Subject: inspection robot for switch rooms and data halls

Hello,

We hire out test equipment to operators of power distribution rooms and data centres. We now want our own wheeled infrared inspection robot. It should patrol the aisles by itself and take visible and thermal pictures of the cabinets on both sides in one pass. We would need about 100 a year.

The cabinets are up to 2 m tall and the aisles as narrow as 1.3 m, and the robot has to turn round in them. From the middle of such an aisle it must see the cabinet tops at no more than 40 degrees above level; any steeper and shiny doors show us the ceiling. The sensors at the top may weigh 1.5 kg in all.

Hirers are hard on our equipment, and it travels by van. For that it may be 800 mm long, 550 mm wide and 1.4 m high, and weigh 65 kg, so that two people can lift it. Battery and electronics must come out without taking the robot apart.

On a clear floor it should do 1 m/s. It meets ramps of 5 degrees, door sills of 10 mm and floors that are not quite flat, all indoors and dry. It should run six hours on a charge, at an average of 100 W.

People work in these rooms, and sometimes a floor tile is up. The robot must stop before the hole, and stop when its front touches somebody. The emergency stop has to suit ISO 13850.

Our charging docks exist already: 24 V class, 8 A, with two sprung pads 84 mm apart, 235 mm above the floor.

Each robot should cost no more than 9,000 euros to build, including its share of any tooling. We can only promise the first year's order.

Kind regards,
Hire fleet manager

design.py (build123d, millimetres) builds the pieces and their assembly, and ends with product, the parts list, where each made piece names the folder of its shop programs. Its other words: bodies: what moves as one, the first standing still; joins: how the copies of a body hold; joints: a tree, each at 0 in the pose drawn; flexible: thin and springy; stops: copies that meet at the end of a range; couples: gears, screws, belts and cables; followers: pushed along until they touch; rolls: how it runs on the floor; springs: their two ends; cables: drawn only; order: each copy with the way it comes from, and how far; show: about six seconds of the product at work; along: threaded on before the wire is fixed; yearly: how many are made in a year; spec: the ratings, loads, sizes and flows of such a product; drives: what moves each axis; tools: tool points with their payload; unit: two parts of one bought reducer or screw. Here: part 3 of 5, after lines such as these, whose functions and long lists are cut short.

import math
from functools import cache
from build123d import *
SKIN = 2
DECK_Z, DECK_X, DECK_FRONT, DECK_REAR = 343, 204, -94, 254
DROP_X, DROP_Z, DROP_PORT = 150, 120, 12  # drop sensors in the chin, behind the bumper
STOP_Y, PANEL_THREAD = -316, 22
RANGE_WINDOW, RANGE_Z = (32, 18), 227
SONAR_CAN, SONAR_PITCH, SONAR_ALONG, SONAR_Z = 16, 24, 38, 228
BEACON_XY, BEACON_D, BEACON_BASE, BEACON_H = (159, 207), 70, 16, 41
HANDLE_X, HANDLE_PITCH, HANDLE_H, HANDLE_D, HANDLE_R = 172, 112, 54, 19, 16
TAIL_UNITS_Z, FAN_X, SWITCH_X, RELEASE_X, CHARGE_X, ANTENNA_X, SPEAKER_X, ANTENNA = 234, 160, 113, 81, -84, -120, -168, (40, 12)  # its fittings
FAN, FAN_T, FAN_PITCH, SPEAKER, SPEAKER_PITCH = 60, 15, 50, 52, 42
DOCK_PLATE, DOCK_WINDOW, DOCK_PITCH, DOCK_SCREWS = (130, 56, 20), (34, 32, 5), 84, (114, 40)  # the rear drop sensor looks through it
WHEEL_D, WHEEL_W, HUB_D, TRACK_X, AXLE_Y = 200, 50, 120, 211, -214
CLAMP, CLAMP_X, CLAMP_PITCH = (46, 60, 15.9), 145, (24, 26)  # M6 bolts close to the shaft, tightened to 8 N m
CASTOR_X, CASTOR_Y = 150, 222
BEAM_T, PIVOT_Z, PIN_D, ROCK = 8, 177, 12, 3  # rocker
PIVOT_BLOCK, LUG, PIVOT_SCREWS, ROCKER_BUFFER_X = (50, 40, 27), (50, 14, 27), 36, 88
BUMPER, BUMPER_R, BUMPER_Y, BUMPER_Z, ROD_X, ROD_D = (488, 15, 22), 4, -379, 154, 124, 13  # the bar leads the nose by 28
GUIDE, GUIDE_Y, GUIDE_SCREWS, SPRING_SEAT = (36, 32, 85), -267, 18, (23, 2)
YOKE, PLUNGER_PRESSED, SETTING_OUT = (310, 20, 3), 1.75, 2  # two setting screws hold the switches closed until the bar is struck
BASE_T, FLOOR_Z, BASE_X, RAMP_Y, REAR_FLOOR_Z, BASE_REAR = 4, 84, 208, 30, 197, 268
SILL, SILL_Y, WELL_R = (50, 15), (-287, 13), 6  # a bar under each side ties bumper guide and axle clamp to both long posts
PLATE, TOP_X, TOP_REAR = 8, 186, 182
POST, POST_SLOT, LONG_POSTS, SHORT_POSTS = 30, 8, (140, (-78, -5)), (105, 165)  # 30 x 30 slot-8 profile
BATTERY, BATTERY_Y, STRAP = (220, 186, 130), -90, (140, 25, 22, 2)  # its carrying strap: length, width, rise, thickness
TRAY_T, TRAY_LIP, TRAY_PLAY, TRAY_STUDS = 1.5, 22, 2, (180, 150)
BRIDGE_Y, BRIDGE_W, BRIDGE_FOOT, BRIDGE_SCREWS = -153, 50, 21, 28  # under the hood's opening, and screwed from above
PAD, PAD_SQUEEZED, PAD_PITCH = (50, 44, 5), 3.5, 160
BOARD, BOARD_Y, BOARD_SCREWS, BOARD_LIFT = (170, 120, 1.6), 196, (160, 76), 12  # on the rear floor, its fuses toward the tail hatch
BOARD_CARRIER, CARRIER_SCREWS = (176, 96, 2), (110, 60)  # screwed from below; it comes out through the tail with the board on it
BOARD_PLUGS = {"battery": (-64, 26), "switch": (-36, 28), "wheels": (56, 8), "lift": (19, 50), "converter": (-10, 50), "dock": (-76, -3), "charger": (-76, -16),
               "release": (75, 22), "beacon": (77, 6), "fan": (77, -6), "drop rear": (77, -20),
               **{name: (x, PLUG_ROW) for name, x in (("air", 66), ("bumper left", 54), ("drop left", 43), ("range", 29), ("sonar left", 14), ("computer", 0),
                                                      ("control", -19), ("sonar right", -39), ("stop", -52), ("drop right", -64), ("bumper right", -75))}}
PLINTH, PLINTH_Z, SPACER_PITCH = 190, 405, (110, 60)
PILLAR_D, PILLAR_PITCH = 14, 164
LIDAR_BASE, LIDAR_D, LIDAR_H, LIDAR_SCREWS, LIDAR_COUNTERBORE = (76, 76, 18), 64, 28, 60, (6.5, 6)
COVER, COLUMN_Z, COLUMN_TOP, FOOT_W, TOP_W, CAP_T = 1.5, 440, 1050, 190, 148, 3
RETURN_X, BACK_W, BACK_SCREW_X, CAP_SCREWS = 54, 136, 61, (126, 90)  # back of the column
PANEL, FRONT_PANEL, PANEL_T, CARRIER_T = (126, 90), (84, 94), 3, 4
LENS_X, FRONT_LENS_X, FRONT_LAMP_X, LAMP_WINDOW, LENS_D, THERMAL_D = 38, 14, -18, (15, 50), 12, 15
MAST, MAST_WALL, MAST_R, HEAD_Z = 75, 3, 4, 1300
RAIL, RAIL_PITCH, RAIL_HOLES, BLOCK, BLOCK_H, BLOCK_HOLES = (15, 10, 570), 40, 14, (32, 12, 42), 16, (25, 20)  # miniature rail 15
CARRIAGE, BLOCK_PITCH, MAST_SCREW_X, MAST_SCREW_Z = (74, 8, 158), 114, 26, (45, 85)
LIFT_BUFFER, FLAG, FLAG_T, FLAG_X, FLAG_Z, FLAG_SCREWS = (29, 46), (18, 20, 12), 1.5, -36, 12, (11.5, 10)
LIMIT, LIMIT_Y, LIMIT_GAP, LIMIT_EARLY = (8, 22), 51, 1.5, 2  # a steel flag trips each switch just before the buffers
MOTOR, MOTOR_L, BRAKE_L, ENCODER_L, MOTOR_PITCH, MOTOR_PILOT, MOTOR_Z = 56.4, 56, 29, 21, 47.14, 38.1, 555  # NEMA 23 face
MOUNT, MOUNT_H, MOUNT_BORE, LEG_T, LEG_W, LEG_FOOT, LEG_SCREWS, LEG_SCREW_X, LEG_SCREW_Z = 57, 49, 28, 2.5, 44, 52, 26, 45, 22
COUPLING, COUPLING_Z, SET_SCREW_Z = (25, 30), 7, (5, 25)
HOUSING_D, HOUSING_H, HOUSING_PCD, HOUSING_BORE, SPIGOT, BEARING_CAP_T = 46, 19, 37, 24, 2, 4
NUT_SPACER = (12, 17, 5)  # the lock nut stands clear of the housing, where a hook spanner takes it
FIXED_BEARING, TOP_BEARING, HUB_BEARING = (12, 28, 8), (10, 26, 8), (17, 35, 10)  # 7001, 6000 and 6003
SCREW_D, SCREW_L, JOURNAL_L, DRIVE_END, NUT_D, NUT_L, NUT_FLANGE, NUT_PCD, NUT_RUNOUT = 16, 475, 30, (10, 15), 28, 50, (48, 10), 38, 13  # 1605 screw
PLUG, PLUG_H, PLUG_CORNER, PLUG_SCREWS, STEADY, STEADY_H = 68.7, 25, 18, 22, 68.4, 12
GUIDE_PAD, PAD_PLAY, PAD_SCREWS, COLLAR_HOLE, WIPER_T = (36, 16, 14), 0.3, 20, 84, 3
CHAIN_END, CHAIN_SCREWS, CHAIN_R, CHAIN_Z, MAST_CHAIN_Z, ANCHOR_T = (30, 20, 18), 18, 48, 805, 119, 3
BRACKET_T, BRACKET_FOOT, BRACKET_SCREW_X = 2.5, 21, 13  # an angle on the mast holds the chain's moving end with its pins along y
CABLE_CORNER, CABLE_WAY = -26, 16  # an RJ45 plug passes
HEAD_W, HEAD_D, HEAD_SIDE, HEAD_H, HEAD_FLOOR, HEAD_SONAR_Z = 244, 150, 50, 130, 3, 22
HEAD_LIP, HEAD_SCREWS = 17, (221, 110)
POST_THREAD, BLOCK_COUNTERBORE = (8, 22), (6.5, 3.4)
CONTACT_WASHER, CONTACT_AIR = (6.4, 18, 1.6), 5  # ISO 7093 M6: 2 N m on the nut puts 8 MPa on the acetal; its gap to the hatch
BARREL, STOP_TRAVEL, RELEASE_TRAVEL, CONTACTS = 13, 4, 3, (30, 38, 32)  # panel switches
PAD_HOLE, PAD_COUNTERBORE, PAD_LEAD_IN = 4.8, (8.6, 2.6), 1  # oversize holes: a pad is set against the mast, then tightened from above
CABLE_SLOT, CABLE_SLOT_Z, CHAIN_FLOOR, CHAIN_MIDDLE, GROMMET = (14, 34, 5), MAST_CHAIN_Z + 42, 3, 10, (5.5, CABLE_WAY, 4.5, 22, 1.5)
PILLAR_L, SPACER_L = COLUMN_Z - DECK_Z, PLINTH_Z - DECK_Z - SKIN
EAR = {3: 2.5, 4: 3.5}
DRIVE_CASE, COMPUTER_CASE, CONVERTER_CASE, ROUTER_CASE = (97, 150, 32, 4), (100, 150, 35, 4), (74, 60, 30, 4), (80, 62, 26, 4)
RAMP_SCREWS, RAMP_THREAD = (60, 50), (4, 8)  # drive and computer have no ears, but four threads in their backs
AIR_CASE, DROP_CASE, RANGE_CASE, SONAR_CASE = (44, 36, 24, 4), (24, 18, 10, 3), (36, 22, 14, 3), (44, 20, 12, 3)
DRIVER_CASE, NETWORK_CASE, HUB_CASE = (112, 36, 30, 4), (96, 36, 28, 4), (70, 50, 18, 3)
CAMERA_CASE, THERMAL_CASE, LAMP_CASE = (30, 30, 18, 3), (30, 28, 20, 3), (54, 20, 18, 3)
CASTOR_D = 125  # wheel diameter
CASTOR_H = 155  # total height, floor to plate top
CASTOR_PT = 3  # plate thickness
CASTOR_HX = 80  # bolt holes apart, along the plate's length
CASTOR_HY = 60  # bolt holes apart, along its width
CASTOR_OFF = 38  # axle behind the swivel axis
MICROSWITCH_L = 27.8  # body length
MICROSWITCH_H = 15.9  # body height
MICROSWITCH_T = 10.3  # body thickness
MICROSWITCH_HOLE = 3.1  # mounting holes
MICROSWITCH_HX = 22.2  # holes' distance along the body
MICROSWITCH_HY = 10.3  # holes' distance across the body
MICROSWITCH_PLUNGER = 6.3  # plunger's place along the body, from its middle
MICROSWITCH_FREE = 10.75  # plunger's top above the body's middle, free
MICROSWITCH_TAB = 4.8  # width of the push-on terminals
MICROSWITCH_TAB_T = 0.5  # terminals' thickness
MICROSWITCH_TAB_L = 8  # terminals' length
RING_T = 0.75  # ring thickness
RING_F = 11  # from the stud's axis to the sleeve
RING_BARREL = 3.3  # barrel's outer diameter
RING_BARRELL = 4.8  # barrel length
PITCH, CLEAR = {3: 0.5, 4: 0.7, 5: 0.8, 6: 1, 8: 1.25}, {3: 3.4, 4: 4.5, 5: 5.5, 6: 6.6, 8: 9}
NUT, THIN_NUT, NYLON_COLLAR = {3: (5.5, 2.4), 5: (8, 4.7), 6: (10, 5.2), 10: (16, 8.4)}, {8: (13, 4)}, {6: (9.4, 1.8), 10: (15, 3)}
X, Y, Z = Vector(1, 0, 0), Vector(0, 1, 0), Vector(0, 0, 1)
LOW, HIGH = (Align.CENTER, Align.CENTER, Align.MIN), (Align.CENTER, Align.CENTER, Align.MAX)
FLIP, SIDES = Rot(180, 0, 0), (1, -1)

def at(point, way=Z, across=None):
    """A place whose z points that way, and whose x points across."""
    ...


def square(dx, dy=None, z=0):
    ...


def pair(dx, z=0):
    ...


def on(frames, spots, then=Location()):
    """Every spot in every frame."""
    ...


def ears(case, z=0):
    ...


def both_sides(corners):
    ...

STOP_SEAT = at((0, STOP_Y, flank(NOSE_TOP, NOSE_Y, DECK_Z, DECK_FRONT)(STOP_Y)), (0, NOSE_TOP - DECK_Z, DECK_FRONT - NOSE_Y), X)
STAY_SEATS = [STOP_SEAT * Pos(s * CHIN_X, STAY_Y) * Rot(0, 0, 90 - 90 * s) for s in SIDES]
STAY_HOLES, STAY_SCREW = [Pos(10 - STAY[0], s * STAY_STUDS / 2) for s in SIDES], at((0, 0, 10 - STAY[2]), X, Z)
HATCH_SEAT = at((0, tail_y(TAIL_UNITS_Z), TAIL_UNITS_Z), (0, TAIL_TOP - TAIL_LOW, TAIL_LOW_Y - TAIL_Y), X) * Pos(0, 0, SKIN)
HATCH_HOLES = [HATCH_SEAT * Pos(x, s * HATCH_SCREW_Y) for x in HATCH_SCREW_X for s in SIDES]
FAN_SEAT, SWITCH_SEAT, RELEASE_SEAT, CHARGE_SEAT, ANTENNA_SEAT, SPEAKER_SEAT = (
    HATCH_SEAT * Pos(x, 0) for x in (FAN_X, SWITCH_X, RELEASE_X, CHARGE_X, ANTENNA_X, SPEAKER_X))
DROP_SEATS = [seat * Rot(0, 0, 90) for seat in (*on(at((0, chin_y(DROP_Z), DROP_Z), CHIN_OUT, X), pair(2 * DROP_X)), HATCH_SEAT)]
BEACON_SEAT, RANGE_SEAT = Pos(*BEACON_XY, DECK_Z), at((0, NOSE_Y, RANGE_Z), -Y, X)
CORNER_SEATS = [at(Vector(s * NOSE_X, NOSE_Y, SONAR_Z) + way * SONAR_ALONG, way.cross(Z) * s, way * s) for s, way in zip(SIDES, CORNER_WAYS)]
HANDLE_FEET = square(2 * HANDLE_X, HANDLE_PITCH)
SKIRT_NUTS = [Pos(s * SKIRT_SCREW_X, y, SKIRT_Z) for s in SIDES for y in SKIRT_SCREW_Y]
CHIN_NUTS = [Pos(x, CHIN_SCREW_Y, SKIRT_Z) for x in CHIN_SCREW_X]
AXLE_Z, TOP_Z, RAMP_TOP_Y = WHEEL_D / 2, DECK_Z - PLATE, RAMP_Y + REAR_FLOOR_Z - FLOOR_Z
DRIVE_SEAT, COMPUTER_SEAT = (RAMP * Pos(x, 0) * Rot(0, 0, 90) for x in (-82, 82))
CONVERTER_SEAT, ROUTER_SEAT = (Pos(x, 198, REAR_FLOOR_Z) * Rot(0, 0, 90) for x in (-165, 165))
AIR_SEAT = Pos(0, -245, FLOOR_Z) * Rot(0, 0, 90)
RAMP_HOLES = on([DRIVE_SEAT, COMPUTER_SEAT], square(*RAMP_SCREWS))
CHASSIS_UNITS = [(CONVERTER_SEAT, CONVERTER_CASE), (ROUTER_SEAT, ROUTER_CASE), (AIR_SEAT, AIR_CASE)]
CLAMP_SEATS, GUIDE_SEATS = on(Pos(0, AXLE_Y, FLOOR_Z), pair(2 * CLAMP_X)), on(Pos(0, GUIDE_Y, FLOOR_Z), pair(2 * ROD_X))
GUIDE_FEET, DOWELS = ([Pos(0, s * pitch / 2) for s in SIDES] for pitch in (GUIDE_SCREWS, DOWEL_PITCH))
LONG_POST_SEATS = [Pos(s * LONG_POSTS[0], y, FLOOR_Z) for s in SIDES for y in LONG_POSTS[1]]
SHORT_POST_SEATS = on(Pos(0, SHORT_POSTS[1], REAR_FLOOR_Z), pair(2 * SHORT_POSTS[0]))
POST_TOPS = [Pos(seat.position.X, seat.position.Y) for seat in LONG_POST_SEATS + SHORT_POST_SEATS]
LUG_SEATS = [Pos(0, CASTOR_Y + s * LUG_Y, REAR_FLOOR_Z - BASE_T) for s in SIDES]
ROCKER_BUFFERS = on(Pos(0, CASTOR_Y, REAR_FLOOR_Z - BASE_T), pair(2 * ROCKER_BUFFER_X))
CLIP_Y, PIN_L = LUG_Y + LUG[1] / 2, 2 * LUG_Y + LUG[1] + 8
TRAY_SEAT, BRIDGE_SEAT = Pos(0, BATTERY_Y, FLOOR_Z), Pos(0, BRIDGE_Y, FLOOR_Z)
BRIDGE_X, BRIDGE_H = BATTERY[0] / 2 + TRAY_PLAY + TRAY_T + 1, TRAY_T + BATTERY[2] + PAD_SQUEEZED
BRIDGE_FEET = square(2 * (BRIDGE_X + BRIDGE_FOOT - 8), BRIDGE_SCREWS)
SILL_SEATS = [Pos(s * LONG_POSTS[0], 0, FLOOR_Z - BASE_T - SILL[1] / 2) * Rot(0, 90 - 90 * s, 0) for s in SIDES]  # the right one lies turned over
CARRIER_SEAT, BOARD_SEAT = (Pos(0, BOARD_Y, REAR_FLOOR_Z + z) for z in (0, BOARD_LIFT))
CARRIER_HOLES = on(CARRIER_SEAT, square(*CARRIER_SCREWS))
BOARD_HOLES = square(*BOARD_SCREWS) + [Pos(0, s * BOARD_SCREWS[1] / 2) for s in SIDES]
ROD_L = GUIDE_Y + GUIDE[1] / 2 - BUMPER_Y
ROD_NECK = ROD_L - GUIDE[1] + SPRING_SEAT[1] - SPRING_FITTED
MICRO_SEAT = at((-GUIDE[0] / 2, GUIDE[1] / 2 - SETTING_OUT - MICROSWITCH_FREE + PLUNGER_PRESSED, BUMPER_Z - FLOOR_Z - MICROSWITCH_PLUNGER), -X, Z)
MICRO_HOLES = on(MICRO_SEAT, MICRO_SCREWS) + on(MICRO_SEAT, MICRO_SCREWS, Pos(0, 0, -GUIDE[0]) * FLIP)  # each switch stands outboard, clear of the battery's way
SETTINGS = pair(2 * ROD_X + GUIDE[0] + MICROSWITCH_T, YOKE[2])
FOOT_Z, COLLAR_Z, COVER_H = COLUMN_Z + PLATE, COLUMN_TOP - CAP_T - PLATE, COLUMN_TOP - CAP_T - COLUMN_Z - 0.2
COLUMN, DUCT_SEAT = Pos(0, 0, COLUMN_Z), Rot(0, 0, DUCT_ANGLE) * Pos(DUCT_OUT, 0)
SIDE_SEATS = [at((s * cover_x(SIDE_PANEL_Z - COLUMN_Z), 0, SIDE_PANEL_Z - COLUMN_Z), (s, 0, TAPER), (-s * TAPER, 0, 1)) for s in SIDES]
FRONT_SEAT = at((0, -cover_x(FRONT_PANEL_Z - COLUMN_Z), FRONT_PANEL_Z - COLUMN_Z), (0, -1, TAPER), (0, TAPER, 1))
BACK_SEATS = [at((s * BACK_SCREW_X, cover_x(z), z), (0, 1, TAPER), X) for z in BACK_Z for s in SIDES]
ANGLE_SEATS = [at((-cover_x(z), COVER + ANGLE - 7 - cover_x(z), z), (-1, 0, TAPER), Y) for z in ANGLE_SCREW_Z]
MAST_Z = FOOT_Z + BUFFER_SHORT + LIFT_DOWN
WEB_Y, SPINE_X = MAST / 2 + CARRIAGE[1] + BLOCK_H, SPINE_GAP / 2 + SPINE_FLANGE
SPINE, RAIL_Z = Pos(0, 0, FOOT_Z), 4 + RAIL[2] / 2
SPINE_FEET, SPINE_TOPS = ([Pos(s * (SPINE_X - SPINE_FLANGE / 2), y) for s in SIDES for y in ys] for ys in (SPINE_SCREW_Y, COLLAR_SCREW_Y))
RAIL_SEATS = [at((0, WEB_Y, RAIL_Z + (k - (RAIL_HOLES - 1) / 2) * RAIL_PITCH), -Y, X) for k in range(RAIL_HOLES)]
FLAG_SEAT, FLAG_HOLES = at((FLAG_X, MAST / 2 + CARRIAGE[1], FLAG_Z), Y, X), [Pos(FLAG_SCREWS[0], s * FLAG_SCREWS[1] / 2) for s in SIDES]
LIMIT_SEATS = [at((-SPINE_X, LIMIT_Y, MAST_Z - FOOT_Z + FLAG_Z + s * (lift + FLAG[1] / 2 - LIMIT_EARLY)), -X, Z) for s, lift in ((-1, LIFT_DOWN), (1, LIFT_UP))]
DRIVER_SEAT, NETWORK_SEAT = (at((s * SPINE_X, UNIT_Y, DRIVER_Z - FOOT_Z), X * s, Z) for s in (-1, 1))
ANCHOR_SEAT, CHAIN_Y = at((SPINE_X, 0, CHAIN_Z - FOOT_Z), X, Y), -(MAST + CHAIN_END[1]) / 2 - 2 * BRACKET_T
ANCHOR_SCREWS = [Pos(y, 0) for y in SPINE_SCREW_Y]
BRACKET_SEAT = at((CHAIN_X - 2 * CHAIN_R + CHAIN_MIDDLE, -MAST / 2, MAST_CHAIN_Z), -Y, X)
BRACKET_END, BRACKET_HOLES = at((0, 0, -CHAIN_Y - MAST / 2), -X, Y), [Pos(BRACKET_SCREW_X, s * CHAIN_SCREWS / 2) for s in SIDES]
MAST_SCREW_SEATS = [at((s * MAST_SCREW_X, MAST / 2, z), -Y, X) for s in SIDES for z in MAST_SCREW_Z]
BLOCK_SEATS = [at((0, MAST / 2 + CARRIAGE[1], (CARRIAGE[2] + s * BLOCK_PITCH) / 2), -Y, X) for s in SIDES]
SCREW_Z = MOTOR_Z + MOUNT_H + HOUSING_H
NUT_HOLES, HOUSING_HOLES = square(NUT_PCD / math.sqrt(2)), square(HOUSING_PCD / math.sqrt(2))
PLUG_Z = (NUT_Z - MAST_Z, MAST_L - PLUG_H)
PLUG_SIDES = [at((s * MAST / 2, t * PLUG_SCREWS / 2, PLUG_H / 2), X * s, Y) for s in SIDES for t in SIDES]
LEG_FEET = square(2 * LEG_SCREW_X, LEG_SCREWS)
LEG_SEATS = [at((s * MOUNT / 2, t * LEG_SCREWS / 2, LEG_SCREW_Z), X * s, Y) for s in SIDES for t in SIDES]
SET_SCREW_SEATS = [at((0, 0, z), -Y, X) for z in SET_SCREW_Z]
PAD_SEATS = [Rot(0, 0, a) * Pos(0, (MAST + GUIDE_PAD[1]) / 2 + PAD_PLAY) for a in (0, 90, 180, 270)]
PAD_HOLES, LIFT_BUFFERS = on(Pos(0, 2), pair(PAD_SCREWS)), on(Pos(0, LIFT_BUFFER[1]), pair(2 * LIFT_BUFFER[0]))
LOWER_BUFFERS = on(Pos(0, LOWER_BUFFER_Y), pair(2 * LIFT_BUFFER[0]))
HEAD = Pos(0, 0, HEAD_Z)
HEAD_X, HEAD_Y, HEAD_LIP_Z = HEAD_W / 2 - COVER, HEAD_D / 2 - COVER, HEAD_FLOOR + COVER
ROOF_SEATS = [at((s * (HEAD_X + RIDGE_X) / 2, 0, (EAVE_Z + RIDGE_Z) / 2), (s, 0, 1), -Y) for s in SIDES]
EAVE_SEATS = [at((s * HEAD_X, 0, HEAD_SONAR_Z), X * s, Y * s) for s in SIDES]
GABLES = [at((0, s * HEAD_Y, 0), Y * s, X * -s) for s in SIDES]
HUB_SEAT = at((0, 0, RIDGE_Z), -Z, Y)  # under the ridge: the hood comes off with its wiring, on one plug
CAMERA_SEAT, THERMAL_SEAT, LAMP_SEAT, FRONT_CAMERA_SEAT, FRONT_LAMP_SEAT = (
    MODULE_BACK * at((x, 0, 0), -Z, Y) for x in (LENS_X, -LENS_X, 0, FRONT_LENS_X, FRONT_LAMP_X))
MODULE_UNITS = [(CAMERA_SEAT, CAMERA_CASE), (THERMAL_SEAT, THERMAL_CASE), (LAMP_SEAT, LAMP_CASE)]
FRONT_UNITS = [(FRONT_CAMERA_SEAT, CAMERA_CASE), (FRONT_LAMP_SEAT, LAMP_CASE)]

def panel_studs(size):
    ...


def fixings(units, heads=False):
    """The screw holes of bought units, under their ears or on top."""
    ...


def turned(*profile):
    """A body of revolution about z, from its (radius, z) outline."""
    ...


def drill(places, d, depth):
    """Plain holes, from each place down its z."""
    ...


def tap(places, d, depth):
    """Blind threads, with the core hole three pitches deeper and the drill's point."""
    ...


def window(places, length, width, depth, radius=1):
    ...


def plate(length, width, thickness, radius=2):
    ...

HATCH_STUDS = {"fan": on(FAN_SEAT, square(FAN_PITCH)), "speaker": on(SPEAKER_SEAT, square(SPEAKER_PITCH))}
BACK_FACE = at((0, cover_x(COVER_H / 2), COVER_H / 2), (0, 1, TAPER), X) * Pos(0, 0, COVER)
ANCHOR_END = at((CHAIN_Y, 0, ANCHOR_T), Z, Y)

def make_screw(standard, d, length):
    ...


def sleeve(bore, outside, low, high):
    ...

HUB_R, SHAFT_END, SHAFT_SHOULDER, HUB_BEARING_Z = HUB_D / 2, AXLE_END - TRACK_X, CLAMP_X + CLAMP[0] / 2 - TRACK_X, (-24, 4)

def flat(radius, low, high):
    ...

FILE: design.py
@cache
def make_coupling():
    r, length = COUPLING[0] / 2, COUPLING[1]
    with BuildPart() as coupling:
        add(turned((4, 0), (r, 0), (r, 11), (r - 0.5, 11), (r - 0.5, length - 11), (r, length - 11), (r, length), (DRIVE_END[0] / 2, length),
                   (DRIVE_END[0] / 2, length / 2), (4, length / 2)))
        drill(on(SET_SCREW_SEATS, [Pos(0, 0, r)]), 4, r)
    return coupling.part


@cache
def make_ball_screw():
    r, end, low, top = FIXED_BEARING[0] / 2, DRIVE_END[0] / 2, -JOURNAL_L - DRIVE_END[1], SCREW_L + TOP_BEARING[2]
    with BuildPart() as screw:
        add(turned((0, low), (end - 0.5, low), (end, low + 0.5), (end, -JOURNAL_L), (r, -JOURNAL_L), (r, 0), (SCREW_D / 2, 0), (SCREW_D / 2, SCREW_L - 0.8),
                   (SCREW_D / 2 - 0.8, SCREW_L), (5, SCREW_L), (5, top), (4.8, top), (4.8, top + 1.1), (5, top + 1.1), (5, top + 2.5), (4.5, top + 3), (0, top + 3)))
        flat(end, low, -JOURNAL_L)
    return screw.part


@cache
def make_ball_nut():
    with BuildPart() as nut:
        Cylinder(NUT_FLANGE[0] / 2, NUT_FLANGE[1], align=HIGH)
        Box(NUT_FLANGE[0], 40, NUT_FLANGE[1], align=HIGH, mode=Mode.INTERSECT)
        Cylinder(NUT_D / 2, NUT_L - NUT_FLANGE[1], align=LOW)
        drill([Pos(0, 0, NUT_L)], SCREW_D + 0.4, 2 * NUT_L)
        drill(NUT_HOLES + pair(NUT_PCD), CLEAR[5], NUT_FLANGE[1])
    return nut.part


@cache
def make_lock_nut():
    with BuildPart() as nut:
        add(turned((6, 0), (8.5, 0), (8.5, 0.5), (11, 0.5), (11, 8), (6, 8)))
        with Locations((0, 0, 4)), PolarLocations(11, 4):
            Box(4, 3, 8, mode=Mode.SUBTRACT)
    return nut.part


def rail_bar(length, play):
    w, neck, h = RAIL[0] / 2 + play, RAIL[0] / 2 - 1.2 + play, RAIL[1]
    with BuildPart(mode=Mode.PRIVATE) as bar:
        with BuildSketch(Plane.XZ):
            Polygon(*[p[:2] for p in both_sides([(w, 0, 0), (w, 4.5, 0), (neck, 5.8, 0), (neck, 6.8, 0), (w, 8, 0), (w, h + play, 0)])], align=None)
        extrude(amount=length / 2, both=True)
    return bar.part


@cache
def make_rail():
    holes = [Pos(0, seat.position.Z - RAIL_Z, RAIL[1]) for seat in RAIL_SEATS]
    with BuildPart() as rail:
        add(rail_bar(RAIL[2], 0))
        drill(holes, 3.5, RAIL[1])
        drill(holes, 6, 4.5)
    return rail.part


@cache
def make_rail_block():
    with BuildPart() as block:
        with Locations((0, 0, BLOCK_H)):
            Box(BLOCK[0], BLOCK[2], BLOCK[1], align=HIGH)
        add(rail_bar(BLOCK[2], 0.05), mode=Mode.SUBTRACT)
        drill(square(*BLOCK_HOLES, BLOCK_H), 3, 4)
    return block.part


@cache
def make_limit_switch():
    """A threaded barrel, its sensing face at z = 0."""
    r = LIMIT[0] / 2
    return turned((0, 0), (r - 0.6, 0), (r, 0.6), (r, LIMIT[1] - 0.6), (r - 0.6, LIMIT[1]), (0, LIMIT[1]))


@cache
def make_chain_end():
    with BuildPart() as end:
        Box(*CHAIN_END, align=LOW)
        with Locations((0, 0, CHAIN_FLOOR)):
            Box(CHAIN_END[0], CHAIN_END[1] - 5, CHAIN_END[2], align=LOW, mode=Mode.SUBTRACT)
        drill(pair(CHAIN_SCREWS, CHAIN_FLOOR), CLEAR[3], CHAIN_FLOOR)
    return end.part


# Fittings of the shell, z = 0 on the inside of the sheet

@cache
def make_handle():
    half, top = HANDLE_PITCH / 2, HANDLE_H - HANDLE_D / 2
    with BuildPart() as handle:
        with BuildLine(Plane.YZ):
            FilletPolyline((-half, 0), (-half, top), (half, top), (half, 0), radius=HANDLE_R)
        with BuildSketch(Pos(0, -half)):
            Circle(HANDLE_D / 2)
        sweep()
        drill([Pos(0, s * half) * FLIP for s in SIDES], 8, 18)
    return handle.part


def barrel(collar, height, bore):
    """A collar outside, and a threaded barrel through the sheet."""
    r = PANEL_THREAD / 2
    return turned((0, -BARREL), (r, -BARREL), (r, SKIN), (collar / 2, SKIN), (collar / 2, SKIN + height - 0.8), (collar / 2 - 0.8, SKIN + height),
                  (bore / 2, SKIN + height), (bore / 2, -6), (0, -6))


@cache
def make_switch_barrel():
    return barrel(27, 3, 16.2)


@cache
def make_stop_head():
    under = SKIN + 3 + STOP_TRAVEL
    with BuildPart() as head:
        add(turned((0, -1), (8, -1), (8, under), (15, under), (15, under + 11), (0, under + 11)))
        fillet(head.edges().filter_by(GeomType.CIRCLE).group_by(Axis.Z)[-1], 5)
    return head.part


@cache
def make_stop_ground():
    """A yellow ring on the hood, round the button's collar."""
    return sleeve(28, 60, SKIN, SKIN + 0.5)


@cache
def make_switch_knob():
    with BuildPart() as knob:
        add(turned((0, -5.8), (8, -5.8), (8, SKIN + 3.2), (13, SKIN + 3.2), (13, SKIN + 7), (0, SKIN + 7)))
        with Locations((0, 0, SKIN + 7)):
            add(plate(8, 32, 10, 3))
    return knob.part


@cache
def make_release_head():
    return turned((0, RELEASE_TRAVEL - 6), (8, RELEASE_TRAVEL - 6), (8, SKIN + 2.2), (7.2, SKIN + 3), (0, SKIN + 3))


CONTACT_PORTS = [at((x, 0, -BARREL - CONTACTS[2]), -Z, X) for x in (7, -7)]


@cache
def make_contact_block():
    with BuildPart() as block:
        with Locations(Pos(0, 0, -BARREL) * FLIP):
            add(plate(*CONTACTS))
        window(CONTACT_PORTS, 10, 12, 4)
    return block.part


@cache
def make_charge_socket():
    """Plus, minus and a pilot pin, which the charger's plug bridges to minus."""
    with BuildPart() as socket:
        add(barrel(28, 5, 17))
        with Locations((0, 0, -6)), PolarLocations(4, 3, 90):
            Cylinder(1.5, 9, align=LOW)
    return socket.part


@cache
def make_antenna():
    """Outside the shell, which would screen it."""
    r, puck, top = PANEL_THREAD / 2, ANTENNA[0] / 2, SKIN + ANTENNA[1]
    return turned((0, -BARREL), (r, -BARREL), (r, SKIN), (puck, SKIN), (puck, top - 3), (puck - 3, top), (0, top))


@cache
def make_beacon_base():
    r = PANEL_THREAD / 2
    return turned((0, -BARREL), (r, -BARREL), (r, SKIN), (BEACON_D / 2, SKIN), (BEACON_D / 2, SKIN + BEACON_BASE), (12, SKIN + BEACON_BASE),
                  (12, SKIN + BEACON_H - 8), (0, SKIN + BEACON_H - 8))


@cache
def make_beacon_lens():
    with BuildPart() as lens:
        with Locations((0, 0, SKIN + BEACON_BASE)):
            Cylinder(BEACON_D / 2 - 0.5, BEACON_H - BEACON_BASE, align=LOW)
            fillet(lens.edges().filter_by(GeomType.CIRCLE).group_by(Axis.Z)[-1], 7)
            Cylinder(BEACON_D / 2 - 5, BEACON_H - BEACON_BASE - 4, align=LOW, mode=Mode.SUBTRACT)
    return lens.part


@cache
def make_fan_frame():
    with BuildPart() as frame:
        add(plate(FAN, FAN, FAN_T, 4))
        drill([Pos(0, 0, FAN_T)], FAN - 3, FAN_T)
        drill(square(FAN_PITCH, None, FAN_T), 3.5, FAN_T)
        add(turned((0, 0), (14, 0), (14, 2.4), (3, 2.4), (3, FAN_T - 4), (0, FAN_T - 4)))
        with PolarLocations(21, 4):
            Box(16, 3, 2.4, align=LOW)
    return frame.part


@cache
def make_fan_rotor():
    with BuildPart() as rotor:
        add(turned((3.1, 2.7), (14, 2.7), (14, FAN_T - 1), (0, FAN_T - 1), (0, FAN_T - 3.8), (3.1, FAN_T - 3.8)))
        with Locations((0, 0, 8.5)), PolarLocations(19.5, 7):
            Box(15, 12, 1, rotation=(40, 0, 0))
    return rotor.part


@cache
def make_speaker():
    with BuildPart() as speaker:
        add(plate(SPEAKER, SPEAKER, EAR[3], 5))
        add(turned((0, EAR[3]), (23, EAR[3]), (14, 18), (20, 18), (20, 32), (0, 32)))
        add(turned((0, 0), (22, 0), (8, 10), (0, 8)), mode=Mode.SUBTRACT)
        drill(square(SPEAKER_PITCH, None, EAR[3]), CLEAR[3], EAR[3])
    return speaker.part


def make_microswitch_body():
    mid = MICROSWITCH_T / 2
    with BuildPart() as body:
        with Locations((0, 0, mid)):
            Box(MICROSWITCH_L, MICROSWITCH_H, MICROSWITCH_T)
        fillet(body.edges().filter_by(Axis.Z), 1)
        with Locations(*[(s * MICROSWITCH_HX / 2, -s * MICROSWITCH_HY / 2, mid) for s in (-1, 1)]):
            Cylinder(MICROSWITCH_HOLE / 2, MICROSWITCH_T, mode=Mode.SUBTRACT)
        with Locations((0, 0, MICROSWITCH_T)):
            Box(14, 8, 0.5, mode=Mode.SUBTRACT)  # the sunk field for the ratings
        with Locations(Location((MICROSWITCH_PLUNGER, MICROSWITCH_H / 2, mid), (90, 0, 0))):
            Cylinder(1.7, 12, mode=Mode.SUBTRACT)
        with Locations((-9, -MICROSWITCH_H / 2 - MICROSWITCH_TAB_L / 2 + 0.5, mid)):
            Box(MICROSWITCH_TAB_T, MICROSWITCH_TAB_L + 1, MICROSWITCH_TAB)  # common
        with Locations(*[(MICROSWITCH_L / 2 + MICROSWITCH_TAB_L / 2 - 0.5, y, mid) for y in (4.5, -1.5)]):
            Box(MICROSWITCH_TAB_L + 1, MICROSWITCH_TAB_T, MICROSWITCH_TAB)  # normally closed, normally open
        with Locations(Location((-9, -MICROSWITCH_H / 2 - MICROSWITCH_TAB_L + 3, mid), (0, 90, 0))):
            Cylinder(0.8, 3, mode=Mode.SUBTRACT)
        with Locations(Location((MICROSWITCH_L / 2 + MICROSWITCH_TAB_L - 3, 1.5, mid), (90, 0, 0))):
            Cylinder(0.8, 9, mode=Mode.SUBTRACT)
    return body.part

def make_microswitch_plunger():
    with BuildPart() as plunger:
        with Locations(Location((MICROSWITCH_PLUNGER, MICROSWITCH_FREE, MICROSWITCH_T / 2), (90, 0, 0))):
            Cylinder(1.6, 6, align=(Align.CENTER, Align.CENTER, Align.MIN))
        fillet(plunger.edges().group_by(Axis.Y)[-1], 1)
    return plunger.part


# Electronics and sensors, each with its keyed sockets

def top_ports(case, x, ys):
    return [Pos(x, y, case[2]) for y in ys]


def side_ports(case, side, xs, z):
    return [at((x, side * case[1] / 2, z), Y * side, X) for x in xs]


def end_ports(case, ys=(0,), ends=SIDES):
    return [at((s * case[0] / 2, y, case[2] - 5), X * s, Y) for s in ends for y in ys]


DRIVE_PORTS, COMPUTER_PORTS = top_ports(DRIVE_CASE, 36, range(60, -61, -24)), top_ports(COMPUTER_CASE, 40, range(60, -61, -15))
CONVERTER_PORTS, ROUTER_PORTS = top_ports(CONVERTER_CASE, -22, (21, 7, -7, -21)), top_ports(ROUTER_CASE, -26, (10, -10)) + top_ports(ROUTER_CASE, 26, (20,))
DRIVER_PORTS = side_ports(DRIVER_CASE, -1, (-32, -16, 0, 16, 32), 20) + end_ports(DRIVER_CASE, (-6, 6), (1,))
NETWORK_PORTS = side_ports(NETWORK_CASE, 1, (-36, -24, -12, 0, 12, 24, 36), 22) + end_ports(NETWORK_CASE, (0,), (1,))
HUB_PORTS = [port for x in (-27, -9, 9, 27) for port in top_ports(HUB_CASE, x, (16, -16))] + top_ports(HUB_CASE, 0, (0,))
BATTERY_PORT = Pos(-85, -23, BATTERY[2])


def back_port(case):
    return Pos(0, 0, case[2])


def housing(case, ports, socket=(7, 7), tapped=False):
    length, width, height, d = case
    with BuildPart(mode=Mode.PRIVATE) as unit:
        add(plate(length, width, height))
        if tapped:
            tap(on(FLIP, square(*RAMP_SCREWS)), *RAMP_THREAD)
        else:
            add(plate(length + 7 * d, min(width, 8 * d), EAR[d]))
            drill(ears(case, EAR[d]), CLEAR[d], EAR[d])
        window(ports, *socket, 2)
    return unit.part


def finned(case, ports, tapped=False):
    with BuildPart(mode=Mode.PRIVATE) as unit:
        add(housing(case, ports, (11, 11), tapped))
        with Locations((-case[0] / 2, 0, case[2])), GridLocations(0, 10, 1, int(case[1] / 10) - 1):
            Box(case[0] * 1.2, 6, 14, mode=Mode.SUBTRACT)
    return unit.part


@cache
def make_wheel_drive():
    return finned(DRIVE_CASE, DRIVE_PORTS, tapped=True)


@cache
def make_computer():
    return finned(COMPUTER_CASE, COMPUTER_PORTS, tapped=True)


@cache
def make_converter():
    return finned(CONVERTER_CASE, CONVERTER_PORTS)


@cache
def make_router():
    return housing(ROUTER_CASE, ROUTER_PORTS)


@cache
def make_lift_drive():
    return housing(DRIVER_CASE, DRIVER_PORTS)


@cache
def make_network_switch():
    return housing(NETWORK_CASE, NETWORK_PORTS)


@cache
def make_head_hub():
    return housing(HUB_CASE, HUB_PORTS)


@cache
def make_air_sensor():
    with BuildPart() as sensor:
        add(housing(AIR_CASE, [back_port(AIR_CASE)]))
        window(side_ports(AIR_CASE, 1, (-12, -6, 0, 6, 12), 14), 3, 12, 3)
    return sensor.part


@cache
def make_drop_sensor():
    with BuildPart() as sensor:
        add(housing(DROP_CASE, [back_port(DROP_CASE)]))
        Cylinder(DROP_PORT / 2 - 0.5, SKIN, align=HIGH)
    return sensor.part


@cache
def make_range_sensor():
    with BuildPart() as sensor:
        add(housing(RANGE_CASE, [back_port(RANGE_CASE)]))
        with Locations(FLIP):
            add(plate(*RANGE_WINDOW, SKIN + 0.5))
    return sensor.part


@cache
def make_sonar():
    with BuildPart() as sonar:
        add(housing(SONAR_CASE, [back_port(SONAR_CASE)]))
        with Locations(*pair(SONAR_PITCH)):
            add(sleeve(SONAR_CAN - 6, SONAR_CAN, -3, 0))
    return sonar.part


@cache
def make_transducer():
    return turned((0, 0), (SONAR_CAN / 2 - 3, 0), (SONAR_CAN / 2 - 3, -2.6), (0, -2.8))


def camera(case, lens):
    front = -CARRIER_T - PANEL_T
    with BuildPart(mode=Mode.PRIVATE) as unit:
        add(housing(case, end_ports(case), (6, 5)))
        add(turned((0, 0), (lens / 2, 0), (lens / 2, front), (lens / 2 - 1.5, front), (lens / 2 - 2, front + 1), (0, front + 0.3)))
    return unit.part


@cache
def make_camera():
    return camera(CAMERA_CASE, LENS_D)


@cache
def make_thermal_camera():
    """Its germanium lens stands in an open port, since acrylic blocks thermal light."""
    return camera(THERMAL_CASE, THERMAL_D)


@cache
def make_lamp():
    with BuildPart() as lamp:
        add(housing(LAMP_CASE, end_ports(LAMP_CASE), (6, 5)))
        with Locations(FLIP):
            add(plate(*LAMP_WINDOW[::-1], CARRIER_T + PANEL_T + 0.5, 3))
    return lamp.part


@cache
def make_lidar():
    with BuildPart() as lidar:
        with Locations(FLIP):
            add(plate(*LIDAR_BASE, 5))
        add(turned((0, 0), (LIDAR_D / 2, 0), (LIDAR_D / 2 - 1, LIDAR_H - 2), (LIDAR_D / 2 - 3, LIDAR_H), (0, LIDAR_H)))
        drill(square(LIDAR_SCREWS), CLEAR[3], LIDAR_BASE[2])
        drill(on(Pos(0, 0, -LIDAR_BASE[2]) * FLIP, square(LIDAR_SCREWS)), *LIDAR_COUNTERBORE)
    return lidar.part


@cache
def make_battery():
    """With a carrying strap over its middle."""
    length, width, rise, t = STRAP
    half = [(length / 2, t / 2), (length / 2 - 15, t / 2), (length / 2 - 35, rise - t / 2)]
    with BuildPart() as pack:
        add(plate(*BATTERY, 6))
        window([BATTERY_PORT], 28, 10, 3)
        with BuildSketch(Plane.XZ.shift_origin((0, 0, BATTERY[2]))):
            with BuildLine():
                FilletPolyline(*half, *[(-x, z) for x, z in half[::-1]], radius=10)
            trace(line_width=t)
        extrude(amount=width / 2, both=True)
    return pack.part


# Where each copy stands

HERE = [Location()]
WHEELS = [at((s * TRACK_X, AXLE_Y, AXLE_Z), X * s, Y) for s in SIDES]
CASTORS = on(Pos(0, CASTOR_Y, CASTOR_H), pair(2 * CASTOR_X))
FORKS, CASTOR_WHEEL_AXIS = on(CASTORS, [Rot(0, 0, -90)]), at((-CASTOR_OFF, 0, CASTOR_D / 2 - CASTOR_H), Y)
PIVOT = at((0, CASTOR_Y, PIVOT_Z), Y, X)
RODS = [at((s * ROD_X, BUMPER_Y, BUMPER_Z), Y, X) for s in SIDES]
MICROS = [GUIDE_SEATS[0] * MICRO_SEAT * Pos(0, 0, -GUIDE[0] - MICROSWITCH_T), GUIDE_SEATS[1] * MICRO_SEAT]
YOKE_SEAT = at((0, BUMPER_Y + ROD_L, BUMPER_Z), Y, X)
DOCK_SEATS, STAY_SCREWS = on(HATCH_SEAT, pair(DOCK_PITCH, SKIN + DOCK_PLATE[2])), on(STAY_SEATS, [STAY_SCREW])
DECK_TOP, PLINTH_SEAT, COLLAR, MAST_SEAT = Pos(0, 0, DECK_Z + SKIN), Pos(0, 0, PLINTH_Z), Pos(0, 0, COLLAR_Z), Pos(0, 0, MAST_Z)
MOTOR_SEAT, HOUSING_SEAT, SCREW_SEAT = Pos(0, 0, MOTOR_Z), Pos(0, 0, MOTOR_Z + MOUNT_H), Pos(0, 0, SCREW_Z)
COUPLING_SEAT, SCREW_TOP = MOTOR_SEAT * Pos(0, 0, COUPLING_Z), SCREW_SEAT * Pos(0, 0, SCREW_L)
PLUGS, PADS = on(MAST_SEAT, [Pos(0, 0, z) for z in PLUG_Z]), on(COLLAR, PAD_SEATS)
CHAIN_ENDS = [SPINE * ANCHOR_SEAT * ANCHOR_END, MAST_SEAT * BRACKET_SEAT * BRACKET_END]
MODULES, FRONT_MODULE = on(COLUMN, SIDE_SEATS) + on(HEAD, ROOF_SEATS), COLUMN * FRONT_SEAT
HEAD_SONARS = on(HEAD, EAVE_SEATS + on(GABLES, [Pos(0, HEAD_SONAR_Z)]))
SONARS = on(CORNER_SEATS + HEAD_SONARS, [FLIP])
SHELL_STUDS = on(CORNER_SEATS, ears(SONAR_CASE)) + on(RANGE_SEAT, ears(RANGE_CASE)) + HATCH_STUDS["speaker"]
HOOD_STUDS, UNDER_SILL = on(STAY_SEATS, STAY_HOLES), BASE_T + SILL[1]
NUT_DEPTH = DOCK_PLATE[2] + CONTACT_WASHER[2]
RING_DEPTH = NUT_DEPTH + NUT[6][1]
COLUMN_STUDS = on(MODULES[:2], panel_studs(PANEL)) + on(FRONT_MODULE, panel_studs(FRONT_PANEL))
ROOF_STUDS, HEAD_SONAR_STUDS = on(MODULES[2:], panel_studs(PANEL)), on(HEAD_SONARS, ears(SONAR_CASE))
COLUMN_UNITS = [(SPINE * DRIVER_SEAT, DRIVER_CASE), (SPINE * NETWORK_SEAT, NETWORK_CASE)]


def raised(places, z):
    return on(places, [Pos(0, 0, z)])


def behind(places, z):
    """Turned over, z below each place."""
    return on(places, [Pos(0, 0, -z) * FLIP])


PLACES = {
    "Long post": LONG_POST_SEATS, "Short post": SHORT_POST_SEATS, "Sill": SILL_SEATS, "Sill screw": behind(LONG_POST_SEATS, UNDER_SILL),
    "Post screw": behind(SHORT_POST_SEATS, BASE_T), "Top plate screw": raised(POST_TOPS, DECK_Z),
    "Unit screw": fixings(CHASSIS_UNITS, True), "Ramp screw": behind(RAMP_HOLES, BASE_T), "Drop sensor": behind(DROP_SEATS, 0),
    "Drop stud": behind(on(DROP_SEATS, ears(DROP_CASE)), -SKIN), "Drop nut": behind(on(DROP_SEATS, ears(DROP_CASE)), EAR[3]),
    "Clamp dowel": raised(on(CLAMP_SEATS, DOWELS), -BASE_T),
    "Axle clamp": CLAMP_SEATS + behind(CLAMP_SEATS, 2 * (FLOOR_Z - AXLE_Z)),
    "Clamp bolt": on(CLAMP_SEATS, square(*CLAMP_PITCH, 2 * (AXLE_Z - FLOOR_Z))), "Clamp nut": behind(on(CLAMP_SEATS, square(*CLAMP_PITCH)), UNDER_SILL),
    **dict.fromkeys(("Hub shaft", "Hub stator", "Hub encoder", "Hub brake", "Hub rotor", "Hub inner cover", "Hub outer cover", "Tyre"), WHEELS),
    **dict.fromkeys(("Hub bearing inner", "Hub bearing outer"), on(WHEELS, [Pos(0, 0, z) for z in HUB_BEARING_Z])),
    "Rocker lug": LUG_SEATS, "Lug screw": on(LUG_SEATS, pair(PIVOT_SCREWS, BASE_T)), "Rocker buffer": behind(ROCKER_BUFFERS, 0),
    "Pivot screw": behind(on(Pos(0, CASTOR_Y, CASTOR_H), pair(PIVOT_SCREWS)), 0),
    "Pivot bush": raised([PIVOT, PIVOT * FLIP], PIVOT_BLOCK[1] / 2), "Pin circlip": raised([PIVOT, PIVOT * FLIP], CLIP_Y),
    "Castor plate": CASTORS, "Castor fork": FORKS, "Castor wheel": FORKS,
    "Castor screw": behind(on(CASTORS, square(CASTOR_HX, CASTOR_HY)), CASTOR_PT),
    "Bumper guide": GUIDE_SEATS, "Guide screw": behind(on(GUIDE_SEATS, GUIDE_FEET), UNDER_SILL),
    "Bumper switch": MICROS, "Bumper plunger": on(MICROS, [Pos(0, -PLUNGER_PRESSED)]),
    "Switch screw": raised(on(GUIDE_SEATS[0], MICRO_HOLES[2:]) + on(GUIDE_SEATS[1], MICRO_HOLES[:2]), MICROSWITCH_T),
    "Bumper rod": RODS, "Bumper spring": raised(RODS, ROD_NECK), "Rod buffer": raised(RODS, ROD_NECK), "Yoke screw": raised(RODS, ROD_L + YOKE[2]),
    "Setting screw": raised(on(YOKE_SEAT, SETTINGS), 12 - YOKE[2] - SETTING_OUT), "Setting nut": on(YOKE_SEAT, SETTINGS),
    "Skin clinch nut": SKIRT_NUTS + CHIN_NUTS + behind(HATCH_HOLES + STAY_SCREWS, SKIN), "Skin screw": behind(SKIRT_NUTS + CHIN_NUTS, SKIN + BASE_T),
    "Hood": [STOP_SEAT], "Hood ledge": [STOP_SEAT], "Hood stay": STAY_SEATS, "Tail hatch": HERE, "Lid screw": raised(HATCH_HOLES + STAY_SCREWS, SKIN),
    "Tray stud": behind(on(TRAY_SEAT, square(*TRAY_STUDS)), -TRAY_T), "Tray nut": behind(on(TRAY_SEAT, square(*TRAY_STUDS)), BASE_T),
    "Bridge screw": raised(on(BRIDGE_SEAT, BRIDGE_FEET), TRAY_T),
    "Board carrier": [CARRIER_SEAT], "Carrier clinch nut": raised(CARRIER_HOLES, BOARD_CARRIER[2]), "Carrier screw": behind(CARRIER_HOLES, BASE_T),
    "Board standoff": raised(on(BOARD_SEAT, BOARD_HOLES), -BOARD_LIFT), "Board screw": raised(on(BOARD_SEAT, BOARD_HOLES), BOARD[2]),
    "Shell stud": behind(SHELL_STUDS + HOOD_STUDS, -SKIN), "Fan stud": behind(HATCH_STUDS["fan"], -SKIN), "Dock screw": behind(on(HATCH_SEAT, square(*DOCK_SCREWS)), 0),
    "Shell nut": behind(SHELL_STUDS, EAR[3]) + behind(HATCH_STUDS["fan"], FAN_T) + behind(HOOD_STUDS, SKIN),
    "Panel nut": behind([STOP_SEAT, SWITCH_SEAT, CHARGE_SEAT, ANTENNA_SEAT, BEACON_SEAT, RELEASE_SEAT], 0), "Antenna": [ANTENNA_SEAT],
    "Dock contact": DOCK_SEATS, "Contact washer": behind(DOCK_SEATS, DOCK_PLATE[2]), "Contact nut": behind(DOCK_SEATS, NUT_DEPTH) + behind(DOCK_SEATS, RING_DEPTH + RING_T),
    **dict.fromkeys(("Ring terminal", "Ring sleeve"), on(behind(DOCK_SEATS, RING_DEPTH), [Rot(0, 0, 90)])),
    "Sonar": SONARS, "Transducer": on(SONARS, pair(SONAR_PITCH)),
    "Handle": on(DECK_TOP, pair(2 * HANDLE_X)), "Handle screw": behind(HANDLE_FEET, -TOP_Z),
    "Pillar": square(PILLAR_PITCH, None, DECK_Z + PILLAR_L / 2), "Pillar nut": behind(square(PILLAR_PITCH), -TOP_Z) + square(PILLAR_PITCH, None, FOOT_Z),
    "Plinth spacer": on(DECK_TOP, square(*SPACER_PITCH)), "Plinth screw": on(PLINTH_SEAT, square(*SPACER_PITCH, SKIN)),
    "Lidar screw": behind(on(PLINTH_SEAT, square(LIDAR_SCREWS)), LIDAR_BASE[2] - LIDAR_COUNTERBORE[1]),
    "Lidar clinch nut": on(PLINTH_SEAT, square(LIDAR_SCREWS, None, SKIN)), "Cable duct": raised(DUCT_SEAT, DECK_Z),
    "Duct bush": on(DUCT_SEAT, [Pos(0, 0, TOP_Z) * FLIP, Pos(0, 0, FOOT_Z)]),
    "Spine screw": behind(on(COLUMN, SPINE_FEET), 0) + raised(on(COLLAR, SPINE_TOPS), PLATE),
    "Rail screw": raised(on(SPINE, RAIL_SEATS), RAIL[1] - 4.5), "Rail block": raised(on(MAST_SEAT, BLOCK_SEATS), -BLOCK_H),
    "Block screw": on(on(MAST_SEAT, BLOCK_SEATS), square(*BLOCK_HOLES, CARRIAGE[1] - BLOCK_COUNTERBORE[1])),
    "Limit switch": raised(on(SPINE, LIMIT_SEATS), LIMIT_GAP - FLAG_X - SPINE_X), "Limit nut": on(SPINE, LIMIT_SEATS),
    "Limit flag": [MAST_SEAT * FLAG_SEAT], "Flag screw": raised(on(MAST_SEAT * FLAG_SEAT, FLAG_HOLES), FLAG_T),
    "Lower buffer": on(SPINE, LOWER_BUFFERS), "Upper buffer": behind(on(COLLAR, LIFT_BUFFERS), 0),
    "Column unit screw": fixings(COLUMN_UNITS, True), "Anchor screw": raised(on(SPINE * ANCHOR_SEAT, ANCHOR_SCREWS), ANCHOR_T),
    "Chain end": CHAIN_ENDS, "Chain screw": on(CHAIN_ENDS, pair(CHAIN_SCREWS, CHAIN_FLOOR)),
    "Chain bracket": [MAST_SEAT * BRACKET_SEAT], "Bracket screw": raised(on(MAST_SEAT * BRACKET_SEAT, BRACKET_HOLES), BRACKET_T),
    "Motor leg": [SPINE, SPINE * Rot(0, 0, 180)], "Leg screw": raised(on(MOTOR_SEAT, LEG_SEATS) + on(SPINE, LEG_FEET), LEG_T),
    "Motor screw": behind(on(MOTOR_SEAT, square(MOTOR_PITCH)), 5),
    "Set screw": [COUPLING_SEAT * seat * Pos(0, 0, d / 2 - 0.5 + 8) for seat, d in zip(SET_SCREW_SEATS, (8, DRIVE_END[0]))],
    **dict.fromkeys(("Fixed bearing inner", "Fixed bearing outer"), [SCREW_SEAT * Pos(0, 0, -k * FIXED_BEARING[2]) for k in (2, 1)]),
    "Housing screw": raised(on(SCREW_SEAT, HOUSING_HOLES), BEARING_CAP_T), "Steady screw": raised(on(SCREW_TOP, HOUSING_HOLES), TOP_BEARING[2] + BEARING_CAP_T),
    "Mast plug": PLUGS, "Plug screw": on(PLUGS, PLUG_SIDES), "Ball nut screw": behind(on(PLUGS[0], NUT_HOLES), NUT_FLANGE[1]),
    "Mast screw": raised(on(MAST_SEAT, MAST_SCREW_SEATS), MAST_WALL),
    "Guide pad": PADS, "Pad screw": raised(on(PADS, PAD_HOLES), PLATE - PAD_COUNTERBORE[1]), "Cap screw": square(*CAP_SCREWS, COLUMN_TOP),
    "Cover clinch nut": behind(on(COLUMN, BACK_SEATS[2:-2]), 0) + on(HEAD, square(*HEAD_SCREWS, HEAD_LIP_Z)) + behind(on(COLUMN, ANGLE_SEATS), COVER),
    "Cover screw": raised(on(COLUMN, BACK_SEATS), 2 * COVER) + raised(on(COLUMN, ANGLE_SEATS), COVER), "Corner angle": [COLUMN],
    "Cover stud": behind(COLUMN_STUDS + ROOF_STUDS + HEAD_SONAR_STUDS, -COVER),
    "Cover nut": behind(COLUMN_STUDS + ROOF_STUDS, CARRIER_T) + behind(HEAD_SONAR_STUDS, EAR[3]),
    "Sensor carrier": MODULES, "Sensor panel": MODULES, "Thermal camera": on(MODULES, [THERMAL_SEAT]),
    "Camera": on(MODULES, [CAMERA_SEAT]) + [FRONT_MODULE * FRONT_CAMERA_SEAT], "Lamp": on(MODULES, [LAMP_SEAT]) + [FRONT_MODULE * FRONT_LAMP_SEAT],
    "Optics screw": on(MODULES, fixings(MODULE_UNITS, True)) + on(FRONT_MODULE, fixings(FRONT_UNITS, True)),
    "Head gable": on(HEAD, GABLES), "Head screw": raised(on(HEAD, NUT_HOLES), HEAD_FLOOR), "Hood screw": behind(on(HEAD, square(*HEAD_SCREWS)), 0),
    "Ridge stud": on(HEAD * HUB_SEAT, ears(HUB_CASE, -COVER)), "Ridge nut": on(HEAD * HUB_SEAT, ears(HUB_CASE, EAR[3])),
    "Grommet": [HEAD * Pos(CABLE_CORNER, CABLE_CORNER, HEAD_FLOOR)],
    "Base plate": HERE, "Shell top": HERE, "Right side": HERE, "Left side": HERE, "Nose": HERE, "Tail": HERE, "Chin": HERE, "Left liner": HERE, "Right liner": HERE,
    "Rear liner": HERE, "Floor seal": HERE,
    "Top plate": [Pos(0, 0, TOP_Z)], "Wheel drive": [DRIVE_SEAT], "Computer": [COMPUTER_SEAT], "Converter": [CONVERTER_SEAT], "Router": [ROUTER_SEAT],
    "Air sensor": [AIR_SEAT], "Rocker beam": [Pos(0, CASTOR_Y, CASTOR_H)], "Pivot block": [Pos(0, CASTOR_Y, CASTOR_H + BEAM_T)], "Rocker pin": [PIVOT],
    "Bumper bar": [Pos(0, BUMPER_Y - BUMPER[1] / 2, BUMPER_Z)], "Bumper yoke": [YOKE_SEAT],
    "Battery tray": [TRAY_SEAT], "Battery": raised(TRAY_SEAT, TRAY_T), "Battery bridge": [BRIDGE_SEAT],
    "Battery pad": behind(on(BRIDGE_SEAT, pair(PAD_PITCH)), -BRIDGE_H), "Power board": [BOARD_SEAT],
    **dict.fromkeys(("Stop ground", "Stop barrel", "Stop head", "Stop contacts"), [STOP_SEAT]), **dict.fromkeys(("Switch barrel", "Switch knob", "Switch contacts"), [SWITCH_SEAT]),
    **dict.fromkeys(("Release barrel", "Release head", "Release contacts"), [RELEASE_SEAT]),
    "Charge socket": [CHARGE_SEAT], "Beacon base": [BEACON_SEAT], "Beacon lens": [BEACON_SEAT], "Range sensor": behind(RANGE_SEAT, 0),
    "Fan frame": behind(FAN_SEAT, 0), "Fan rotor": behind(FAN_SEAT, 0), "Speaker": behind(SPEAKER_SEAT, 0), "Dock plate": raised(HATCH_SEAT, SKIN),
    "Plinth": [PLINTH_SEAT], "Lidar": [PLINTH_SEAT], "Foot plate": [COLUMN], "Spine": [SPINE], "Rail": [SPINE * at((0, WEB_Y, RAIL_Z), -Y, X)],
    "Carriage": [MAST_SEAT], "Mast": [MAST_SEAT], "Lift drive": [SPINE * DRIVER_SEAT], "Network switch": [SPINE * NETWORK_SEAT], "Chain anchor": [SPINE * ANCHOR_SEAT],
    **dict.fromkeys(("Lift motor", "Lift brake", "Lift encoder", "Lift rotor", "Motor mount"), [MOTOR_SEAT]),
    "Coupling": [COUPLING_SEAT], "Bearing housing": [HOUSING_SEAT], "Ball screw": [SCREW_SEAT], "Ball nut": PLUGS[:1],
    "Nut spacer": behind(SCREW_SEAT, 2 * FIXED_BEARING[2]), "Lock nut": behind(SCREW_SEAT, 2 * FIXED_BEARING[2] + NUT_SPACER[2]),
    **dict.fromkeys(("Top bearing inner", "Top bearing outer"), [SCREW_TOP]),
    "Screw steady": raised(SCREW_TOP, TOP_BEARING[2] - STEADY_H), "Bearing cap": [SCREW_SEAT, *raised(SCREW_TOP, TOP_BEARING[2])],
    "Screw circlip": raised(SCREW_TOP, TOP_BEARING[2]), "Collar": [COLLAR], "Column cap": raised(COLLAR, PLATE), "Wiper": raised(COLLAR, PLATE - WIPER_T),
    "Column cover": [COLUMN], "Column side": [COLUMN], "Back cover": [COLUMN * BACK_FACE], "Front carrier": [FRONT_MODULE], "Front panel": [FRONT_MODULE],
    "Head floor": [HEAD], "Head hood": [HEAD], "Head hub": [HEAD * HUB_SEAT],
}

SCREWS = {
    "Post screw": ("ISO4762", 8, 20), "Top plate screw": ("ISO10642", 8, 25), "Unit screw": ("ISO4762", 4, 8), "Clamp bolt": ("ISO4762", 6, 60),
    "Lug screw": ("ISO4762", 6, 16), "Pivot screw": ("ISO4762", 6, 20), "Castor screw": ("ISO4762", 8, 12), "Guide screw": ("ISO4762", 6, 30),
    "Switch screw": ("ISO4762", 3, 16), "Yoke screw": ("ISO4762", 4, 10), "Skin screw": ("ISO7380", 4, 10), "Bridge screw": ("ISO4762", 5, 8),
    "Board screw": ("ISO7380", 3, 6), "Handle screw": ("ISO4762", 8, 25), "Plinth screw": ("ISO7380", 4, 10), "Lidar screw": ("ISO4762", 3, 16),
    "Spine screw": ("ISO10642", 6, 20), "Rail screw": ("ISO4762", 3, 12), "Block screw": ("ISO4762", 3, 8), "Flag screw": ("ISO7380", 3, 8),
    "Column unit screw": ("ISO4762", 4, 12), "Anchor screw": ("ISO4762", 4, 10), "Chain screw": ("ISO7380", 3, 6), "Leg screw": ("ISO7380", 4, 8),
    "Motor screw": ("ISO4762", 4, 14), "Housing screw": ("ISO7380", 4, 30), "Plug screw": ("ISO10642", 4, 12), "Ball nut screw": ("ISO7380", 5, 20),
    "Mast screw": ("ISO7380", 5, 10), "Pad screw": ("ISO7380", 4, 16), "Cap screw": ("ISO10642", 3, 10), "Cover screw": ("ISO7380", 3, 8),
    "Optics screw": ("ISO4762", 3, 6), "Head screw": ("ISO4762", 5, 12), "Hood screw": ("ISO7380", 3, 8), "Lid screw": ("ISO7380", 4, 8),
    "Steady screw": ("ISO7380", 4, 14), "Dock screw": ("ISO7380", 4, 12), "Bracket screw": ("ISO7380", 3, 6), "Sill screw": ("ISO4762", 8, 35),
    "Ramp screw": ("ISO4762", 4, 10), "Carrier screw": ("ISO4762", 4, 10),
}


def placed(name, piece=None):
    piece = make_screw(*SCREWS[name]) if piece is None else piece
    return [place * piece for place in PLACES[name]]



BEND = 3.6  # radius, in diameters


def axis_of(place):
    return Plane(place).z_dir

def corners_of(way, reach):
    """A way runs from place to place, along each one's z and back into the last. Between them, (X, 40) runs along x to that lane,
    a bare axis runs until level with the next place, and a point is a free corner."""
    corners = [way[0].position, way[0].position + axis_of(way[0]) * reach]
    for k, move in enumerate(way[1:], 1):
        place = next(p for p in way[k:] if isinstance(p, Location))
        before = place.position + axis_of(place) * (reach if place is way[-1] else -reach)
        if move is place:
            corners += [before, place.position if place is way[-1] else place.position + axis_of(place) * reach]
        elif isinstance(move, Vector) or len(move) == 2:
            axis, lane = (move, before.dot(move)) if isinstance(move, Vector) else move
            corners.append(corners[-1] + axis * (lane - corners[-1].dot(axis)))
        else:
            corners.append(Vector(move))
    kept = corners[:1]
    for corner, after in zip(corners[1:], corners[2:]):
        if (corner - kept[-1]).cross(after - corner).length > 0.1:
            kept.append(corner)
    return kept + corners[-1:]


def run(body, radius, *way):
    """Points and headings along a way whose corners are rounded."""
    corners = corners_of(way, 1.4 * radius + 2)
    heads = [(q - p).normalized() for p, q in zip(corners, corners[1:])]
    points = [(corners[0], heads[0])]
    for corner, into, out in zip(corners[1:], heads, heads[1:]):
        half = math.radians(into.get_angle(out) / 2)
        back = max(radius * math.tan(half), 3)
        crown = back * math.tan(half / 2)
        arc = [(corner - into * back, into), (corner + (out - into).normalized() * crown, (into + out).normalized()), (corner + out * back, out)]
        points += arc[(arc[0][0] - points[-1][0]).length < 1:]
    return [[body, [round(v, 2) for v in point], [round(v, 4) for v in head]] for point, head in points + [(corners[-1], heads[-1])]]


def lead(d, colour, *way, body="chassis"):
    return {"d": d, "finish": f"{colour} rubber", "through": run(body, BEND * d, *way)}


def sockets(seat, ports, depth=2):
    return raised(on(seat, ports), -depth)


def plug(name, x=0, y=0):
    return BOARD_SEAT * Pos(*BOARD_PLUGS[name], BOARD[2]) * Pos(x, y)


def loom(d, colour, socket, way, z, to):
    """From the front along one side at its own height, so that battery, drive and computer keep their way out, and in over the board's plugs."""
    return lead(d, colour, socket, *way, (Z, z), (math.copysign(LOOM_X, to.position.X), BRIDGE_Y, z), Y, X, to)


def hatch_lead(d, colour, socket, way, far, to):
    """From the tail hatch up under the deck, on and down to a far corner, and back to its plug: a service loop."""
    return lead(d, colour, socket, *way, (Z, LOOP_Z), (*far[:2], LOOP_Z), far, (to.position.X, to.position.Y, far[2]), to)


def head_lead(colour, socket, z, to):
    """From a sensor in the head's hood to the hub under its ridge, above the loop of the head's cable."""
    return lead(3, colour, socket, (Z, z), (to.position.X, to.position.Y, z), to, body="mast")


# Service loops stay untied. They let the tail hatch come 180 off with its plugs in, and the head's hood and the column's cover 220.
LOOM_X, LOOP_Z, HEAD_LOOP = LONG_POSTS[0] + 20, 318, (55, 26, HEAD_Z + 26)
TO_DRIVE, TO_COMPUTER = sockets(DRIVE_SEAT, DRIVE_PORTS), sockets(COMPUTER_SEAT, COMPUTER_PORTS)
TO_CONVERTER, TO_ROUTER = sockets(CONVERTER_SEAT, CONVERTER_PORTS), sockets(ROUTER_SEAT, ROUTER_PORTS)
TO_BATTERY = sockets(PLACES["Battery"][0] * BATTERY_PORT, [Pos(x, 0) for x in (-8, 0, 8)], 3)
TO_SWITCH, TO_STOP, TO_RELEASE = (sockets(seat, CONTACT_PORTS, 4) for seat in (SWITCH_SEAT, STOP_SEAT, RELEASE_SEAT))
TO_WHEELS, TO_DOCK = behind(WHEELS, 8), on(PLACES["Ring terminal"], [at((RING_F + RING_BARRELL - 0.8, 0, RING_BARREL / 2), X)])
TO_CHARGER, TO_ANTENNA, TO_BEACON = behind([CHARGE_SEAT, ANTENNA_SEAT, BEACON_SEAT], BARREL)
TO_FAN, TO_SPEAKER = on(PLACES["Fan frame"], [at((x, FAN / 2, FAN_T / 2), Y) for x in (2, -2)]), PLACES["Speaker"][0] * Pos(0, 0, 32)
TO_COMMON = on(MICROS, [at((-9, -MICROSWITCH_H / 2 - MICROSWITCH_TAB_L, MICROSWITCH_T / 2), -Y)])
TO_CONTACT = on(MICROS, [at((MICROSWITCH_L / 2 + MICROSWITCH_TAB_L, -1.5, MICROSWITCH_T / 2), X)])
